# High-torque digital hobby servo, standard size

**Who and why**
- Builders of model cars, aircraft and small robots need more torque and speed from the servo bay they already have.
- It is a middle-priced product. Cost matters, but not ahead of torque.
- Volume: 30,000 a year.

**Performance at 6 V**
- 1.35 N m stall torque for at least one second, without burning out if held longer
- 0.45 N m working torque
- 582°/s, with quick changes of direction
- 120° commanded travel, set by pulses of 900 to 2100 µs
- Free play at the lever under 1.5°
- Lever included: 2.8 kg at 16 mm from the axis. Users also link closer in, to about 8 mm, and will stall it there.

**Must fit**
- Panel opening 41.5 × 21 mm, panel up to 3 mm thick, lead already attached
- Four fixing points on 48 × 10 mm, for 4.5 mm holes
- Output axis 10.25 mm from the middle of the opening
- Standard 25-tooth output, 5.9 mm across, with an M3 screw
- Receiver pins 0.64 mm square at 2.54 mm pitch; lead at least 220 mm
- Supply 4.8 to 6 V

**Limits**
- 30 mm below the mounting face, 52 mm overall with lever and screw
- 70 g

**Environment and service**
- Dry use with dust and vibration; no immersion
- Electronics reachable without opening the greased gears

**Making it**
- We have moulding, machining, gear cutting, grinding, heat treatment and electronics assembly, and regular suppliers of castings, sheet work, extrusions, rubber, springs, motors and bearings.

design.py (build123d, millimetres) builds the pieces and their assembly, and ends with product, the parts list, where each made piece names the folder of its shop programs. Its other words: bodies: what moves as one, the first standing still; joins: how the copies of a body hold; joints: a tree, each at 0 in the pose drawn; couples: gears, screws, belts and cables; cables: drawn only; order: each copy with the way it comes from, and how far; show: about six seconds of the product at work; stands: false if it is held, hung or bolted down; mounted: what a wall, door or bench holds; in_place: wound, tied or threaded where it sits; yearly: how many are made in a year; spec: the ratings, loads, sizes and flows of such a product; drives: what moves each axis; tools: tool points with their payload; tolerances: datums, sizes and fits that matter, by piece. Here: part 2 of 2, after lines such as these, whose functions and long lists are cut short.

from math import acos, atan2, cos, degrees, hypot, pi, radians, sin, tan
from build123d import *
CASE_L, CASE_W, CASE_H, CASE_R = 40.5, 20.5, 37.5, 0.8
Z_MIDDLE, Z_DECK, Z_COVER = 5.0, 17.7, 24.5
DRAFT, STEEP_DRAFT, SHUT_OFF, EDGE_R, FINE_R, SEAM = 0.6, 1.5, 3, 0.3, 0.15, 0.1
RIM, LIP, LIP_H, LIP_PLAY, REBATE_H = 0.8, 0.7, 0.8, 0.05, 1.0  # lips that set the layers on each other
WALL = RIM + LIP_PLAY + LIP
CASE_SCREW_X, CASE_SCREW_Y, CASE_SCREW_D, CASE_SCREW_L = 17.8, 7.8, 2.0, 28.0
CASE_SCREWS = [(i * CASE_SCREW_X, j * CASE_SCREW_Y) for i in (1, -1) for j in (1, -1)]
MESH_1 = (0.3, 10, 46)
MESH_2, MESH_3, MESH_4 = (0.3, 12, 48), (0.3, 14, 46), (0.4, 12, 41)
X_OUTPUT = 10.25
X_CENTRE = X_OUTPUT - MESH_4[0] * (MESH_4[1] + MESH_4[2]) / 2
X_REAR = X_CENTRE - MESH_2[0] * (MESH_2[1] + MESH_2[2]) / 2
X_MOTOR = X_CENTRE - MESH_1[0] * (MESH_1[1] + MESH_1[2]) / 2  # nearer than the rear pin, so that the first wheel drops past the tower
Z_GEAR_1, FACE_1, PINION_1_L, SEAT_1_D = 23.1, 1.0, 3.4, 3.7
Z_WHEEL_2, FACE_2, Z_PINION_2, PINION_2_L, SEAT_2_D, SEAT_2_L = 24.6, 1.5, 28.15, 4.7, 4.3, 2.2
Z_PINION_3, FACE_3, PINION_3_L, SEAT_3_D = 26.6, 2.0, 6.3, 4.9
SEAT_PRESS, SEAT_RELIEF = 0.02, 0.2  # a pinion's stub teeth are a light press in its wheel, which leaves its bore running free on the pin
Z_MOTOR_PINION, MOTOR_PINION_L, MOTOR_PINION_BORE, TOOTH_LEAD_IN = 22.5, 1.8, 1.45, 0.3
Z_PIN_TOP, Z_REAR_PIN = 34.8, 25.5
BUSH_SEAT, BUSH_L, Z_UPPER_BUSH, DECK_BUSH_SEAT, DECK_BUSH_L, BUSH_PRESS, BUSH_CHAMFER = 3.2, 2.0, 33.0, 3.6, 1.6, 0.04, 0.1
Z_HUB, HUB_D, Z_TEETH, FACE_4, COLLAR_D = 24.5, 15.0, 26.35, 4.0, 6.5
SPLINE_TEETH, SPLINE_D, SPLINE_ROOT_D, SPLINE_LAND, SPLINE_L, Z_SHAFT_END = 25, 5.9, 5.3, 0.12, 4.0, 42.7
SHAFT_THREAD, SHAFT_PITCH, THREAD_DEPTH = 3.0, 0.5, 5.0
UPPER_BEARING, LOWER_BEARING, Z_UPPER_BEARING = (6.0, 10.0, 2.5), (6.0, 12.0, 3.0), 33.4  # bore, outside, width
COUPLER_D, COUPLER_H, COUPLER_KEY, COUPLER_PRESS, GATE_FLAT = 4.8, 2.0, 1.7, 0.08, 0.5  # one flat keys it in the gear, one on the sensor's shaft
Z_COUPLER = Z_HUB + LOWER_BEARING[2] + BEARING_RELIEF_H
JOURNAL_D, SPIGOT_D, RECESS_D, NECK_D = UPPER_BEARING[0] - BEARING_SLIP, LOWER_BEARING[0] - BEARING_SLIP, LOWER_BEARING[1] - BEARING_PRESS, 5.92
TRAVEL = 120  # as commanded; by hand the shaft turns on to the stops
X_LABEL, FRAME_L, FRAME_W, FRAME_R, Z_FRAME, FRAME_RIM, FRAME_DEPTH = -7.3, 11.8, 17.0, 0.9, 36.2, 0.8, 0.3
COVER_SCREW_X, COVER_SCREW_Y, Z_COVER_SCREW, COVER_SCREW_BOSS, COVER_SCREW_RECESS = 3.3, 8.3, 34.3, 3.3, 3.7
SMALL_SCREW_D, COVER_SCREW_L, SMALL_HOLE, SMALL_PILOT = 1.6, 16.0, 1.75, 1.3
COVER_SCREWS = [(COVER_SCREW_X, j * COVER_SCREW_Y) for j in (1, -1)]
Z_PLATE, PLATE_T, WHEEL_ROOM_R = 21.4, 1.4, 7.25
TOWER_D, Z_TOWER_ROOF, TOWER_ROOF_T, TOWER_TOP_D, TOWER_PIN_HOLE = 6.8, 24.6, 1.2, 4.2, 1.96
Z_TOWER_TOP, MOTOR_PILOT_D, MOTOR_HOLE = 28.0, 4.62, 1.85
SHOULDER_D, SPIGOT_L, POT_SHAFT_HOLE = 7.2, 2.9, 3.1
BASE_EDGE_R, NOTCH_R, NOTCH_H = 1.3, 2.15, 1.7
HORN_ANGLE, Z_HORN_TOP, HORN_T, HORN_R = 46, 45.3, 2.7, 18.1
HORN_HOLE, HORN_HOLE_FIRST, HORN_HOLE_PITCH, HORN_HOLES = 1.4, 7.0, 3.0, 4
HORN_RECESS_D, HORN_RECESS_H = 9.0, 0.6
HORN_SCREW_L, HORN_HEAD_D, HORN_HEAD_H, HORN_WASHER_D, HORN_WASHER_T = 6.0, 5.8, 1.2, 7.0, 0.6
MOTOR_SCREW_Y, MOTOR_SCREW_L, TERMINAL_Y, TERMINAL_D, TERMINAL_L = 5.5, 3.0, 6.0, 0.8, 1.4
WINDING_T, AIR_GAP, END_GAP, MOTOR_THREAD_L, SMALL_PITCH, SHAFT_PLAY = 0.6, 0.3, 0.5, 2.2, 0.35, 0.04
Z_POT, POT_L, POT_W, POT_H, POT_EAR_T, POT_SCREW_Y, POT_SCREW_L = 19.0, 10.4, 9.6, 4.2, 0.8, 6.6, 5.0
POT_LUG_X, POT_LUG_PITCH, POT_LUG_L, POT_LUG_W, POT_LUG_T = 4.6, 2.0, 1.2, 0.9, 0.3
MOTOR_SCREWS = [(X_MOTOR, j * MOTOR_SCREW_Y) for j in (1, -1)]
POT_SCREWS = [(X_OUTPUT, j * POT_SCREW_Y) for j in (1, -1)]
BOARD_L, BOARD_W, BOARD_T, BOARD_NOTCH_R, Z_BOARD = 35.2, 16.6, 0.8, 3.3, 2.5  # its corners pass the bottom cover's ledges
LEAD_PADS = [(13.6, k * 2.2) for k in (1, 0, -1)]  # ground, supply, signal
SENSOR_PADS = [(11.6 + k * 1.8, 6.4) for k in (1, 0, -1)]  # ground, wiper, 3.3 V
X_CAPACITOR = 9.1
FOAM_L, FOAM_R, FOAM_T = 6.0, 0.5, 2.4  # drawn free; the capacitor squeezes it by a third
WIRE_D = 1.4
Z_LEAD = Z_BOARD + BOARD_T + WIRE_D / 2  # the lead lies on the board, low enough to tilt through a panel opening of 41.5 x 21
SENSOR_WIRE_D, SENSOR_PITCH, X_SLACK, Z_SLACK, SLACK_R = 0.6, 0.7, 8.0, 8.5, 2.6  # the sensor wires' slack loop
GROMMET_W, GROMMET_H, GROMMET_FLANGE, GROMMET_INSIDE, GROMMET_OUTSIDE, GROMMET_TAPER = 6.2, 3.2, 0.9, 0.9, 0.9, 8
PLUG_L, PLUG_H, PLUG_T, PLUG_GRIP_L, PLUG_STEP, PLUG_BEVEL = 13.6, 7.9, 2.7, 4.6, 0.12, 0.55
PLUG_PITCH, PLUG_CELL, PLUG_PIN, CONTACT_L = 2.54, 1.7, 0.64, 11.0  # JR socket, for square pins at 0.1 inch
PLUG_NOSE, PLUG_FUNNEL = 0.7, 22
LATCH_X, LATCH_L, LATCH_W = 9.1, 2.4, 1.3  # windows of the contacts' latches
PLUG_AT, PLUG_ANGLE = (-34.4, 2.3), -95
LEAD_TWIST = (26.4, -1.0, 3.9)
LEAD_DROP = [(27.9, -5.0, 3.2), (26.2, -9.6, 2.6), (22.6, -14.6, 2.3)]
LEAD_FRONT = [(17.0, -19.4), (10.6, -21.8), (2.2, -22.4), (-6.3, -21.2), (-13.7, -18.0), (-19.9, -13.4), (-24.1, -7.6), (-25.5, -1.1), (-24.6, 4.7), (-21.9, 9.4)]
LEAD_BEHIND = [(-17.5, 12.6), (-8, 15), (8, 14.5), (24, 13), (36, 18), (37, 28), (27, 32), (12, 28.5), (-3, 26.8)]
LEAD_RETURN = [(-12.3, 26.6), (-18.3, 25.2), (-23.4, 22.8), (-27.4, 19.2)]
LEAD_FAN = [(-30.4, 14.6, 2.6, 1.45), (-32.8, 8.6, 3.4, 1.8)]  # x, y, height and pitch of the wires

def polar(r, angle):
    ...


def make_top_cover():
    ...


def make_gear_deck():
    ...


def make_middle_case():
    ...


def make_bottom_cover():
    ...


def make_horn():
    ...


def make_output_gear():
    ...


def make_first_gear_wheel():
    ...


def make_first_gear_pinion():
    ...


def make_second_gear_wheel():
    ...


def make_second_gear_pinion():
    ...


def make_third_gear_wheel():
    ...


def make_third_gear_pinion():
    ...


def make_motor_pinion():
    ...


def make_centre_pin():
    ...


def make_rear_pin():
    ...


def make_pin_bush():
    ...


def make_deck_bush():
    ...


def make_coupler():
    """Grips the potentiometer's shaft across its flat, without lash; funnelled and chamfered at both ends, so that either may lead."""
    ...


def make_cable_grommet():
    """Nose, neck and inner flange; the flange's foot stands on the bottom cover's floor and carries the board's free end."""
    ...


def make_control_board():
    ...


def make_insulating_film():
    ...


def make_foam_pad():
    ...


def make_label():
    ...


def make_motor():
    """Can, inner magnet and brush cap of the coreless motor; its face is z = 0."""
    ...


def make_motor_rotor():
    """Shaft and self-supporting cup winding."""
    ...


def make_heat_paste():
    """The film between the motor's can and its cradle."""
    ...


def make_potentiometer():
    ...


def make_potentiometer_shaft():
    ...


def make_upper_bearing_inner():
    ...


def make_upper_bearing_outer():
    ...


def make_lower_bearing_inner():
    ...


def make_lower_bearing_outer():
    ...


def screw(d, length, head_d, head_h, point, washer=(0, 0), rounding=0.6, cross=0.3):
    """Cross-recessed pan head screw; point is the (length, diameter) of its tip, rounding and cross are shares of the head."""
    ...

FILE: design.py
def tapping_screw(d, length):
    return screw(d, length, 1.9 * d, 0.83 * d, (0.8 * d, 0.2 * d), rounding=0.3, cross=0.36)


def make_case_screw():
    return tapping_screw(CASE_SCREW_D, CASE_SCREW_L)


def make_cover_screw():
    return tapping_screw(SMALL_SCREW_D, COVER_SCREW_L)


def make_potentiometer_screw():
    return tapping_screw(SMALL_SCREW_D, POT_SCREW_L)


def make_motor_screw():
    return screw(SMALL_SCREW_D, MOTOR_SCREW_L, 3.2, 1.3, (0.2, 1.2))


def make_horn_screw():
    return screw(SHAFT_THREAD, HORN_SCREW_L, HORN_HEAD_D, HORN_HEAD_H, (0.35, 2.3), (HORN_WASHER_D, HORN_WASHER_T))


def make_plug_housing():
    """The wires enter at x = 0; two bevelled edges key it."""
    with BuildPart() as plug:
        with BuildSketch(Plane.YZ):
            Rectangle(PLUG_T, PLUG_H)
        extrude(amount=PLUG_GRIP_L)
        with BuildSketch(Plane.YZ) as nose:
            Rectangle(PLUG_T - 2 * PLUG_STEP, PLUG_H - 2 * PLUG_STEP)
            chamfer(nose.vertices().group_by(Axis.X)[0], PLUG_BEVEL)
        extrude(amount=PLUG_L)
        with BuildSketch(Plane.YZ):
            with GridLocations(0, PLUG_PITCH, 1, 3):
                Rectangle(PLUG_CELL, PLUG_CELL)
        extrude(amount=PLUG_L - PLUG_NOSE, mode=Mode.SUBTRACT)
        with BuildSketch(Plane.YZ.offset(PLUG_L)):
            with GridLocations(0, PLUG_PITCH, 1, 3):
                Rectangle(PLUG_CELL, PLUG_CELL)
        extrude(amount=-PLUG_NOSE, taper=PLUG_FUNNEL, mode=Mode.SUBTRACT)
        with BuildSketch(Plane.XZ.offset(-PLUG_T / 2)):
            with Locations((LATCH_X, 0)), GridLocations(0, PLUG_PITCH, 1, 3):
                Rectangle(LATCH_L, LATCH_W)
        extrude(amount=PLUG_T / 2, mode=Mode.SUBTRACT)
    return plug.part


def make_plug_contact():
    with BuildPart() as contact:
        with BuildSketch(Plane.YZ):
            RectangleRounded(PLUG_CELL, PLUG_CELL, EDGE_R)
        extrude(amount=CONTACT_L)
        with BuildSketch(Plane.YZ):
            Circle((WIRE_D + SHAFT_PLAY) / 2)
        extrude(amount=CONTACT_L / 3, mode=Mode.SUBTRACT)
        with BuildSketch(Plane.YZ.offset(CONTACT_L)):
            Rectangle(PLUG_PIN, PLUG_PIN)
        extrude(amount=-CONTACT_L / 2, mode=Mode.SUBTRACT)
    return contact.part


def meshed(teeth, angle, toward, other_teeth):
    """The angle of a gear that lies in a direction from one standing at an angle, so that their teeth interlock."""
    return (toward + 180 - (180 - teeth * (toward - angle)) / other_teeth) % (360 / other_teeth)


ANGLE_3 = meshed(MESH_4[2], 0, 180, MESH_4[1])
ANGLE_2 = meshed(MESH_3[2], ANGLE_3, 180, MESH_3[1])
ANGLE_1 = meshed(MESH_2[2], ANGLE_2, 0, MESH_2[1])
ANGLE_MOTOR = meshed(MESH_1[2], ANGLE_1, 180, MESH_1[1])
PLUG = Location((*PLUG_AT, PLUG_H / 2), (0, 0, PLUG_ANGLE))

if __name__ == "__main__":
    pin_bush, contact = make_pin_bush(), make_plug_contact()
    case_screw, cover_screw, motor_screw, pot_screw = make_case_screw(), make_cover_screw(), make_motor_screw(), make_potentiometer_screw()
    assembly = Compound(children=[
        Location((0, 0, Z_DECK)) * make_gear_deck(),  # Gear deck-1
        Location((0, 0, Z_COVER)) * make_top_cover(),  # Top cover-1
        Location((0, 0, Z_MIDDLE)) * make_middle_case(),  # Middle case-1
        Location((0, 0, 0)) * make_bottom_cover(),  # Bottom cover-1
        Location((X_LABEL, 0, Z_FRAME - FRAME_DEPTH)) * make_label(),  # Label-1
        Location((X_OUTPUT, 0, Z_HORN_TOP - HORN_T), (0, 0, HORN_ANGLE)) * make_horn(),  # Horn-1
        Location((X_OUTPUT, 0, Z_HORN_TOP - HORN_RECESS_H), (0, 0, HORN_ANGLE + 5)) * make_horn_screw(),  # Horn screw-1
        Location((X_OUTPUT, 0, Z_HUB)) * make_output_gear(),  # Output gear-1
        Location((X_OUTPUT, 0, Z_COUPLER)) * make_coupler(),  # Coupler-1
        Location((X_OUTPUT, 0, Z_UPPER_BEARING)) * make_upper_bearing_inner(),  # Upper bearing inner-1
        Location((X_OUTPUT, 0, Z_UPPER_BEARING)) * make_upper_bearing_outer(),  # Upper bearing outer-1
        Location((X_OUTPUT, 0, Z_HUB)) * make_lower_bearing_inner(),  # Lower bearing inner-1
        Location((X_OUTPUT, 0, Z_HUB)) * make_lower_bearing_outer(),  # Lower bearing outer-1
        Location((X_CENTRE, 0, Z_PINION_3 + PINION_3_L), (0, 0, ANGLE_3)) * Rot(180, 0, 0) * make_third_gear_pinion(),  # Third gear pinion-1
        Location((X_CENTRE, 0, Z_PINION_3 + PINION_3_L - FACE_3), (0, 0, ANGLE_3)) * make_third_gear_wheel(),  # Third gear wheel-1
        Location((X_REAR, 0, Z_PINION_2), (0, 0, ANGLE_2)) * make_second_gear_pinion(),  # Second gear pinion-1
        Location((X_REAR, 0, Z_WHEEL_2), (0, 0, ANGLE_2)) * make_second_gear_wheel(),  # Second gear wheel-1
        Location((X_CENTRE, 0, Z_GEAR_1), (0, 0, ANGLE_1)) * make_first_gear_pinion(),  # First gear pinion-1
        Location((X_CENTRE, 0, Z_GEAR_1), (0, 0, ANGLE_1)) * make_first_gear_wheel(),  # First gear wheel-1
        Location((X_MOTOR, 0, Z_MOTOR_PINION), (0, 0, ANGLE_MOTOR)) * make_motor_pinion(),  # Motor pinion-1
        Location((X_CENTRE, 0, Z_PLATE)) * make_centre_pin(),  # Centre pin-1
        Location((X_REAR, 0, Z_REAR_PIN)) * make_rear_pin(),  # Rear pin-1
        Location((X_CENTRE, 0, Z_PLATE)) * make_deck_bush(),  # Deck bush-1
        *[Location((x, 0, Z_UPPER_BUSH)) * pin_bush for x in (X_CENTRE, X_REAR)],  # Pin bush
        Location((X_MOTOR, 0, Z_PLATE)) * make_motor(),  # Motor-1
        Location((X_MOTOR, 0, Z_PLATE)) * make_motor_rotor(),  # Motor rotor-1
        Location((X_MOTOR, 0, Z_MIDDLE + REBATE_H)) * make_heat_paste(),  # Heat paste-1
        *[Location((x, y, Z_PLATE + PLATE_T)) * motor_screw for x, y in MOTOR_SCREWS],  # Motor screw
        Location((X_OUTPUT, 0, Z_POT)) * make_potentiometer(),  # Potentiometer-1
        Location((X_OUTPUT, 0, Z_POT)) * make_potentiometer_shaft(),  # Potentiometer shaft-1
        *[Location((x, y, Z_POT - POT_EAR_T), (180, 0, 0)) * pot_screw for x, y in POT_SCREWS],  # Potentiometer screw
        Location((X_CAPACITOR, 0, Z_POT - POT_H - FOAM_T)) * make_foam_pad(),  # Foam pad-1
        Location((X_MOTOR, 0, Z_BOARD + BOARD_T)) * make_insulating_film(),  # Insulating film-1
        Location((0, 0, Z_BOARD)) * make_control_board(),  # Control board-1
        Location((CASE_L / 2, 0, Z_LEAD)) * make_cable_grommet(),  # Cable grommet-1
        *[Location((x, y, NOTCH_H), (180, 0, 0)) * case_screw for x, y in CASE_SCREWS],  # Case screw
        *[Location((x, y, Z_COVER_SCREW), (0, 0, 15)) * cover_screw for x, y in COVER_SCREWS],  # Cover screw
        PLUG * make_plug_housing(),  # Plug housing-1
        *[PLUG * Pos(PLUG_L - PLUG_NOSE - CONTACT_L, 0, k * PLUG_PITCH) * contact for k in (1, 0, -1)],  # Plug contact
    ])


def wire(d, colour, points, first, last):
    """A fixed wire through points; it starts along first and ends along last."""
    spots = [Vector(p) for p in points]
    ways = [Vector(first), *((b - a).normalized() + (c - b).normalized() for a, b, c in zip(spots, spots[1:], spots[2:])), Vector(last)]
    return {"d": d, "finish": colour, "through": [["frame", list(p), list(w.normalized())] for p, w in zip(spots, ways)]}


def lead_wire(k, colour):
    """One wire of the lead, from its pad through the grommet to its contact; k is 1 for ground, 0 for supply, -1 for signal."""
    along = Vector(*polar(1, PLUG_ANGLE))
    mouth = Vector(*PLUG_AT, PLUG_H / 2 + k * PLUG_PITCH)
    inside = [(*LEAD_PADS[1 - k], Z_LEAD), (CASE_L / 2 - WALL - GROMMET_INSIDE, k * WIRE_D, Z_LEAD), (CASE_L / 2 + GROMMET_OUTSIDE, k * WIRE_D, Z_LEAD)]
    loop = [Vector(LEAD_TWIST) + Vector(1, 1, 1).normalized() * k * WIRE_D, *((x, y, z + k * WIRE_D) for x, y, z in LEAD_DROP),
            *((x, y, (k + 1.5) * WIRE_D) for x, y in LEAD_FRONT + LEAD_BEHIND + LEAD_RETURN), *((x, y, z + k * pitch) for x, y, z, pitch in LEAD_FAN)]
    cable = wire(WIRE_D, colour, [*inside, *loop, mouth, mouth + along * (PLUG_L - CONTACT_L)], (1, 0, 0), along)
    cable["through"][1][2] = cable["through"][2][2] = [1, 0, 0]
    cable["through"][-2][2] = list(along)
    return cable


def sensor_wire(k, colour):
    """From a lug of the potentiometer to its pad, in a loop that lets the board come out of the case."""
    x, (pad_x, y), r = X_OUTPUT + POT_LUG_X, SENSOR_PADS[1 + k], SLACK_R + k * SENSOR_PITCH
    down, way = [0, 0, -1], lambda point, direction: ["frame", point, direction]
    return {"d": SENSOR_WIRE_D, "finish": colour, "through": [
        way([x, k * POT_LUG_PITCH, Z_POT - POT_H - POT_LUG_L], down), way([x, y - SLACK_R, Z_SLACK + r], [0, 1, 0]), way([x - SLACK_R, y, Z_SLACK + r], [-1, 0, 0]),
        way([X_SLACK, y, Z_SLACK + r], [-1, 0, 0]), way([X_SLACK - r, y, Z_SLACK], down), way([X_SLACK, y, Z_SLACK - r], [1, 0, 0]), way([pad_x, y, Z_BOARD + BOARD_T], down)]}


NYLON = {"material": "PA6-GF30", "finish": "#2b2d33 plastic"}
GEAR_STEEL = {"material": "case-hardening steel 16MnCr5", "finish": "steel"}
TOUGH_STEEL = {"material": "alloy steel 42CrMo4", "finish": "steel"}
BRASS = {"material": "brass C360", "finish": "brass"}
MOTOR = "coreless DC motor 17 x 18, 6 V, 21300 rpm, 1.3 ohm, stall torque 0.0124 N m, stall current 4.6 A, winding to 125 C, knurled shaft 1.5"
POT = "servo potentiometer 5k linear, 220 degrees, D shaft 2.5"
SOCKET = "JR servo connector, 3-way socket with latched crimp contacts, 2.54 mm pitch, 3 A"
tapped = lambda d, pitch, start, end, male=False: {"male": male, "d": d, "pitch": pitch, "from": list(start), "to": list(end)}
hinge = lambda name, x, z: {"name": name, "type": "hinge", "on": "frame", "moves": name, "at": [x, 0, z], "axis": [0, 0, 1]}
meshing = lambda follows, drive, mesh, *between: {"follows": follows, "drive": drive, "ratio": -mesh[2] / mesh[1], "between": list(between)}
above = lambda *copies, travel=20: {"put": list(copies), "from": [0, 0, 1], "travel": travel}
below = lambda *copies, travel=20: {"put": list(copies), "from": [0, 0, -1], "travel": travel}
true_to = lambda position, x, z, d, **band: {"at": [x, 0, z], "d": d, "position": position, **band}
STUB_BAND, STUB_HOLE_BAND = [0, 0.005], "H7"  # a pinion's ground seat, and its wheel's broached hole
COUPLER_BAND = [-0.04, 0.04]  # the coupler's outside, and its pocket in the output gear
SEAT_ZONE, PILOT_ZONE = 0.13, 0.14  # position of a moulded seat, and of the motor's pilot hole, which the other mould half forms
TOOL_POINT = list(Vector(X_OUTPUT, 0, Z_HORN_TOP) + polar(HORN_HOLE_FIRST + (HORN_HOLES - 1) * HORN_HOLE_PITCH, HORN_ANGLE - 90))  # an outer hole of the horn

product = {
    "name": "Standard-size digital servo",
    "yearly": 30000,
    "pieces": {
        "Top cover": {"folder": "top_cover", **NYLON},
        "Gear deck": {"folder": "gear_deck", **NYLON},
        "Middle case": {"folder": "middle_case", "material": "aluminium 6063-T6", "finish": "#c8283c anodised aluminium"},
        "Bottom cover": {"folder": "bottom_cover", **NYLON},
        "Horn": {"folder": "horn", **NYLON},
        "Label": {"folder": "label", "material": "PET", "finish": "#cfd2d8 plastic"},
        "Output gear": {"folder": "output_gear", **GEAR_STEEL, "threads": [tapped(SHAFT_THREAD, SHAFT_PITCH, (0, 0, Z_SHAFT_END - Z_HUB), (0, 0, Z_SHAFT_END - Z_HUB - THREAD_DEPTH))]},
        "Third gear wheel": {"folder": "third_gear_wheel", **GEAR_STEEL},
        "Third gear pinion": {"folder": "third_gear_pinion", **GEAR_STEEL},
        "Second gear wheel": {"folder": "second_gear_wheel", **TOUGH_STEEL},
        "Second gear pinion": {"folder": "second_gear_pinion", **GEAR_STEEL},
        "First gear wheel": {"folder": "first_gear_wheel", **BRASS},
        "First gear pinion": {"folder": "first_gear_pinion", **GEAR_STEEL},
        "Motor pinion": {"folder": "motor_pinion", **BRASS},
        "Centre pin": {"folder": "centre_pin", "material": "bearing steel 100Cr6", "finish": "ground steel"},
        "Rear pin": {"folder": "rear_pin", "material": "bearing steel 100Cr6", "finish": "ground steel"},
        "Pin bush": {"folder": "pin_bush", **BRASS},
        "Deck bush": {"folder": "deck_bush", **BRASS},
        "Coupler": {"folder": "coupler", "material": "acetal (POM)", "finish": "white plastic"},
        "Cable grommet": {"folder": "cable_grommet", "material": "rubber NBR", "finish": "black rubber"},
        "Control board": {"folder": "control_board", "material": "FR4", "finish": "green plastic"},
        "Insulating film": {"folder": "insulating_film", "material": "PET", "finish": "clear"},
        "Foam pad": {"folder": "foam_pad", "material": "foam", "finish": "dark grey foam"},
        "Motor": {"bought": MOTOR, "material": "steel", "finish": "zinc steel", "grams": 14,
                  "threads": [tapped(SMALL_SCREW_D, SMALL_PITCH, (0, y, 0), (0, y, -MOTOR_THREAD_L)) for _, y in MOTOR_SCREWS]},
        "Motor rotor": {"bought": MOTOR, "material": "steel", "finish": "copper", "grams": 2},
        "Heat paste": {"bought": "heat-conducting silicone paste, curing, 1.5 W/m K", "material": "silicone", "finish": "white plastic", "grams": 0.2},
        "Potentiometer": {"bought": POT, "material": "PBT", "finish": "black plastic", "grams": 1},
        "Potentiometer shaft": {"bought": POT, "material": "brass", "finish": "brass", "grams": 0.5},
        # Both bearings are open and greased; balls and cage are a plain band of the outer ring
        "Upper bearing inner": {"bought": "ball bearing MR106, 6 x 10 x 2.5", "material": "bearing steel", "finish": "steel", "grams": 0.2},
        "Upper bearing outer": {"bought": "ball bearing MR106, 6 x 10 x 2.5", "material": "bearing steel", "finish": "steel", "grams": 0.4},
        "Lower bearing inner": {"bought": "ball bearing MR126, 6 x 12 x 3", "material": "bearing steel", "finish": "steel", "grams": 0.4},
        "Lower bearing outer": {"bought": "ball bearing MR126, 6 x 12 x 3", "material": "bearing steel", "finish": "steel", "grams": 0.85},
        "Case screw": {"bought": "TAPPING 2x28", "finish": "blackened steel"},
        "Cover screw": {"bought": "TAPPING 1.6x16", "finish": "blackened steel"},
        "Potentiometer screw": {"bought": "TAPPING 1.6x5"},
        "Motor screw": {"bought": "ISO7045 M1.6x3"},  # set with thread lock
        "Horn screw": {"bought": "pan washer-head screw M3x6, cross recess, with locking patch", "material": "steel", "finish": "blackened steel", "grams": 0.8,
                       "threads": [tapped(SHAFT_THREAD, SHAFT_PITCH, (0, 0, 0), (0, 0, -HORN_SCREW_L), male=True)]},
        "Plug housing": {"bought": SOCKET, "material": "PA66", "finish": "#2b2d33 plastic", "grams": 0.2},
        "Plug contact": {"bought": SOCKET, "material": "brass", "finish": "gold", "grams": 0.06},
    },
    "bodies": {
        "frame": ["Gear deck-1"],
        "output": ["Output gear-1", "Coupler-1", "Potentiometer shaft-1", "Upper bearing inner-1", "Lower bearing outer-1", "Horn-1", "Horn screw-1"],
        "third gear": ["Third gear pinion-1", "Third gear wheel-1"],
        "second gear": ["Second gear pinion-1", "Second gear wheel-1"],
        "first gear": ["First gear pinion-1", "First gear wheel-1"],
        "rotor": ["Motor rotor-1", "Motor pinion-1"],
    },
    "joins": [
        ["First gear pinion-1", "First gear wheel-1", "press"], ["Second gear pinion-1", "Second gear wheel-1", "press"], ["Third gear pinion-1", "Third gear wheel-1", "press"],
        ["Motor pinion-1", "Motor rotor-1", "press"], ["Coupler-1", "Output gear-1", "press"], ["Potentiometer shaft-1", "Coupler-1", "press"],
        ["Lower bearing outer-1", "Output gear-1", "press"], ["Horn-1", "Output gear-1", "press"],
        ["Centre pin-1", "Deck bush-1", "press"], ["Deck bush-1", "Gear deck-1", "press"], ["Rear pin-1", "Gear deck-1", "press"],
        ["Pin bush-1", "Top cover-1", "press"], ["Pin bush-2", "Top cover-1", "press"],
        # The heat paste cures between motor and cradle. Label, foam and film are self-adhesive.
        ["Heat paste-1", "Motor-1", "glue"], ["Heat paste-1", "Middle case-1", "glue"],
        ["Control board-1", "Motor-1", "solder"], ["Label-1", "Top cover-1", "glue"], ["Foam pad-1", "Potentiometer-1", "glue"], ["Insulating film-1", "Motor-1", "glue"],
    ],
    "joints": [
        {**hinge("output", X_OUTPUT, Z_UPPER_BEARING), "range": [-TRAVEL / 2, TRAVEL / 2]},
        hinge("third gear", X_CENTRE, Z_PINION_3 + PINION_3_L / 2),
        hinge("second gear", X_REAR, Z_PINION_2 + PINION_2_L / 2),
        hinge("first gear", X_CENTRE, Z_GEAR_1 + PINION_1_L / 2),
        hinge("rotor", X_MOTOR, Z_PLATE),
    ],
    "couples": [
        meshing("third gear", "output", MESH_4, "Third gear pinion-1", "Output gear-1"),
        meshing("second gear", "third gear", MESH_3, "Second gear pinion-1", "Third gear wheel-1"),
        meshing("first gear", "second gear", MESH_2, "First gear pinion-1", "Second gear wheel-1"),
        meshing("rotor", "first gear", MESH_1, "Motor pinion-1", "First gear wheel-1"),
    ],
    "drives": [{"joint": "output", "by": ["Motor-1", "Motor rotor-1"], "rated": 0.45, "peak": 1.35, "speed": 582, "brake": False}],
    "tools": [{"on": "Horn-1", "at": TOOL_POINT, "payload_kg": 2.8}],
    # Supply: 4.8 to 6 V from the receiver by the red and brown wires, 0.26 A running free, 1.35 A at rated torque, 4 A for 2 s of stall; it feeds the H-bridge and the regulator.
    # Logic rail: 3.3 V, 5 mA, from the board's regulator to the controller and the potentiometer.
    # Motor: driven by an interlocked H-bridge of four MOSFETs; its two terminals are soldered through the board.
    # Dead time: the controller holds both commands low for 150 microseconds between driving one way and reversing or braking.
    # Overload: the controller reads a shunt under the bridge through an amplifier, holds the current to 4 A, and folds it back to 1.35 A when its mean square passes that of 2 s of stall.
    # Potentiometer: read by the controller's converter, by the red, white and black wires.
    # Command: pulses of 900 to 2100 microseconds on the orange wire. There is no brake, fan or stop button: the supply is cut.
    # The controller is programmed through five test pads under the board; its program is not part of this design
    "cables": [
        lead_wire(1, "#7a3a34 plastic"), lead_wire(0, "#d8202a plastic"), lead_wire(-1, "#f06a1c plastic"),
        sensor_wire(1, "red plastic"), sensor_wire(0, "white plastic"), sensor_wire(-1, "black plastic"),
    ],
    "order": [
        {"group": "first gear", "steps": [{"put": ["First gear wheel-1"]}, above("First gear pinion-1", travel=5)]},
        {"group": "second gear", "steps": [{"put": ["Second gear wheel-1"]}, above("Second gear pinion-1", travel=5)]},
        {"group": "third gear", "steps": [{"put": ["Third gear wheel-1"]}, below("Third gear pinion-1", travel=5)]},
        {"group": "output", "steps": [{"put": ["Output gear-1"]}, below("Coupler-1"), below("Lower bearing inner-1", "Lower bearing outer-1")]},
        {"group": "centre pin", "steps": [{"put": ["Deck bush-1"]}, above("Centre pin-1", travel=5)]},
        {"group": "motor", "steps": [{"put": ["Motor-1", "Motor rotor-1"]}, above("Motor pinion-1", travel=5)]},
        {"group": "cover", "steps": [{"put": ["Top cover-1"]}, below("Pin bush-1", "Pin bush-2"), above("Label-1", travel=5)]},
        {"put": ["Gear deck-1"]},
        above("@centre pin"),
        above("Rear pin-1"),
        below("@motor"),
        above("Motor screw-1", "Motor screw-2"),
        above("@first gear"),
        above("@second gear"),
        above("@output"),
        above("@third gear"),
        above("Upper bearing inner-1", "Upper bearing outer-1"),
        above("@cover", travel=25),
        above("Cover screw-1", "Cover screw-2"),
        # The potentiometer goes into the closed gearbox; the spline is turned until the coupler's one flat finds the shaft's.
        below("Potentiometer-1", "Potentiometer shaft-1"),
        below("Potentiometer screw-1", "Potentiometer screw-2"),
        below("Foam pad-1"),
        below("Middle case-1"),
        {"put": ["Heat paste-1"], "in_place": "poured"},
        below("Insulating film-1"),
        below("Control board-1"),
        below("Cable grommet-1"),
        below("Bottom cover-1"),
        below(*[f"Case screw-{k}" for k in (1, 2, 3, 4)], travel=32),
        above("Horn-1"),
        above("Horn screw-1"),
        above("Plug housing-1", *[f"Plug contact-{k}" for k in (1, 2, 3)]),
    ],
    "show": [{"move": {"output": 60}, "seconds": 1.2}, {"move": {"output": -60}, "seconds": 2}, {"move": {"output": 30}, "seconds": 1.5}, {"move": {"output": 0}, "seconds": 1}],
    "stands": False,
    "mounted": ["Top cover-1"],
    "spec": {"grams": 60, "volts": 6, "loads": [{"joint": "output", "newton_metres": 1.35}]},
    # Wheels are hobbed on their holes, pinions turned and reamed in one holding. Deck and cover together set the centre distances:
    # in both, the seats are placed from the centre pin's seat. The two gear pins, fast in the deck, dowel the cover.
    "tolerances": {
        "First gear wheel": {"features": [true_to(0.04, 0, FACE_1 / 2, SEAT_1_D - SEAT_PRESS, size=STUB_HOLE_BAND)]},
        "Second gear wheel": {"features": [true_to(0.04, 0, Z_PINION_2 - Z_WHEEL_2 + SEAT_2_L / 2, SEAT_2_D - SEAT_PRESS, size=STUB_HOLE_BAND)]},
        "Third gear wheel": {"features": [true_to(0.04, 0, FACE_3 / 2, SEAT_3_D - SEAT_PRESS, size=STUB_HOLE_BAND)]},
        "First gear pinion": {"features": [true_to(0.04, 0, FACE_1 / 2, SEAT_1_D, size=STUB_BAND)]},
        "Second gear pinion": {"features": [true_to(0.04, 0, SEAT_2_L / 2, SEAT_2_D, size=STUB_BAND)]},
        "Third gear pinion": {"features": [true_to(0.04, 0, FACE_3 / 2, SEAT_3_D, size=STUB_BAND)]},
        "Output gear": {"features": [true_to(0.02, 0, Z_UPPER_BEARING + UPPER_BEARING[2] / 2 - Z_HUB, JOURNAL_D), true_to(0.02, 0, LOWER_BEARING[2] / 2, RECESS_D),
                                     {"at": [0, COUPLER_D / 2, Z_COUPLER + COUPLER_H / 2 - Z_HUB], "size": COUPLER_BAND}]},
        "Coupler": {"features": [{"at": [0, (COUPLER_D + COUPLER_PRESS) / 2, COUPLER_H / 2], "size": COUPLER_BAND}]},
        "Gear deck": {"datums": [[CASE_L / 2 - RIM / 2, 0, Z_COVER - Z_DECK], [X_CENTRE + DECK_BUSH_SEAT / 2, 0, Z_PLATE + PLATE_T / 2 - Z_DECK]],
                      "features": [true_to(SEAT_ZONE, X_REAR, Z_TOWER_TOP - PLATE_T - Z_DECK, TOWER_PIN_HOLE), true_to(SEAT_ZONE, X_OUTPUT, Z_HUB + SPIGOT_L / 2 - Z_DECK, SPIGOT_D),
                                   {"at": [X_MOTOR - MOTOR_PILOT_D / 2, 0, Z_PLATE + EDGE_R - Z_DECK], "position": PILOT_ZONE}]},
        "Top cover": {"datums": [[CASE_L / 2 - RIM / 2, 0, 0], [X_CENTRE + BUSH_SEAT / 2, 0, Z_UPPER_BUSH + BUSH_L / 2 - Z_COVER]],
                      "features": [true_to(SEAT_ZONE, X_REAR, Z_UPPER_BUSH + BUSH_L / 2 - Z_COVER, BUSH_SEAT),
                                   true_to(SEAT_ZONE, X_OUTPUT, Z_UPPER_BEARING + UPPER_BEARING[2] / 2 - Z_COVER, UPPER_BEARING[1])]},
    },
}
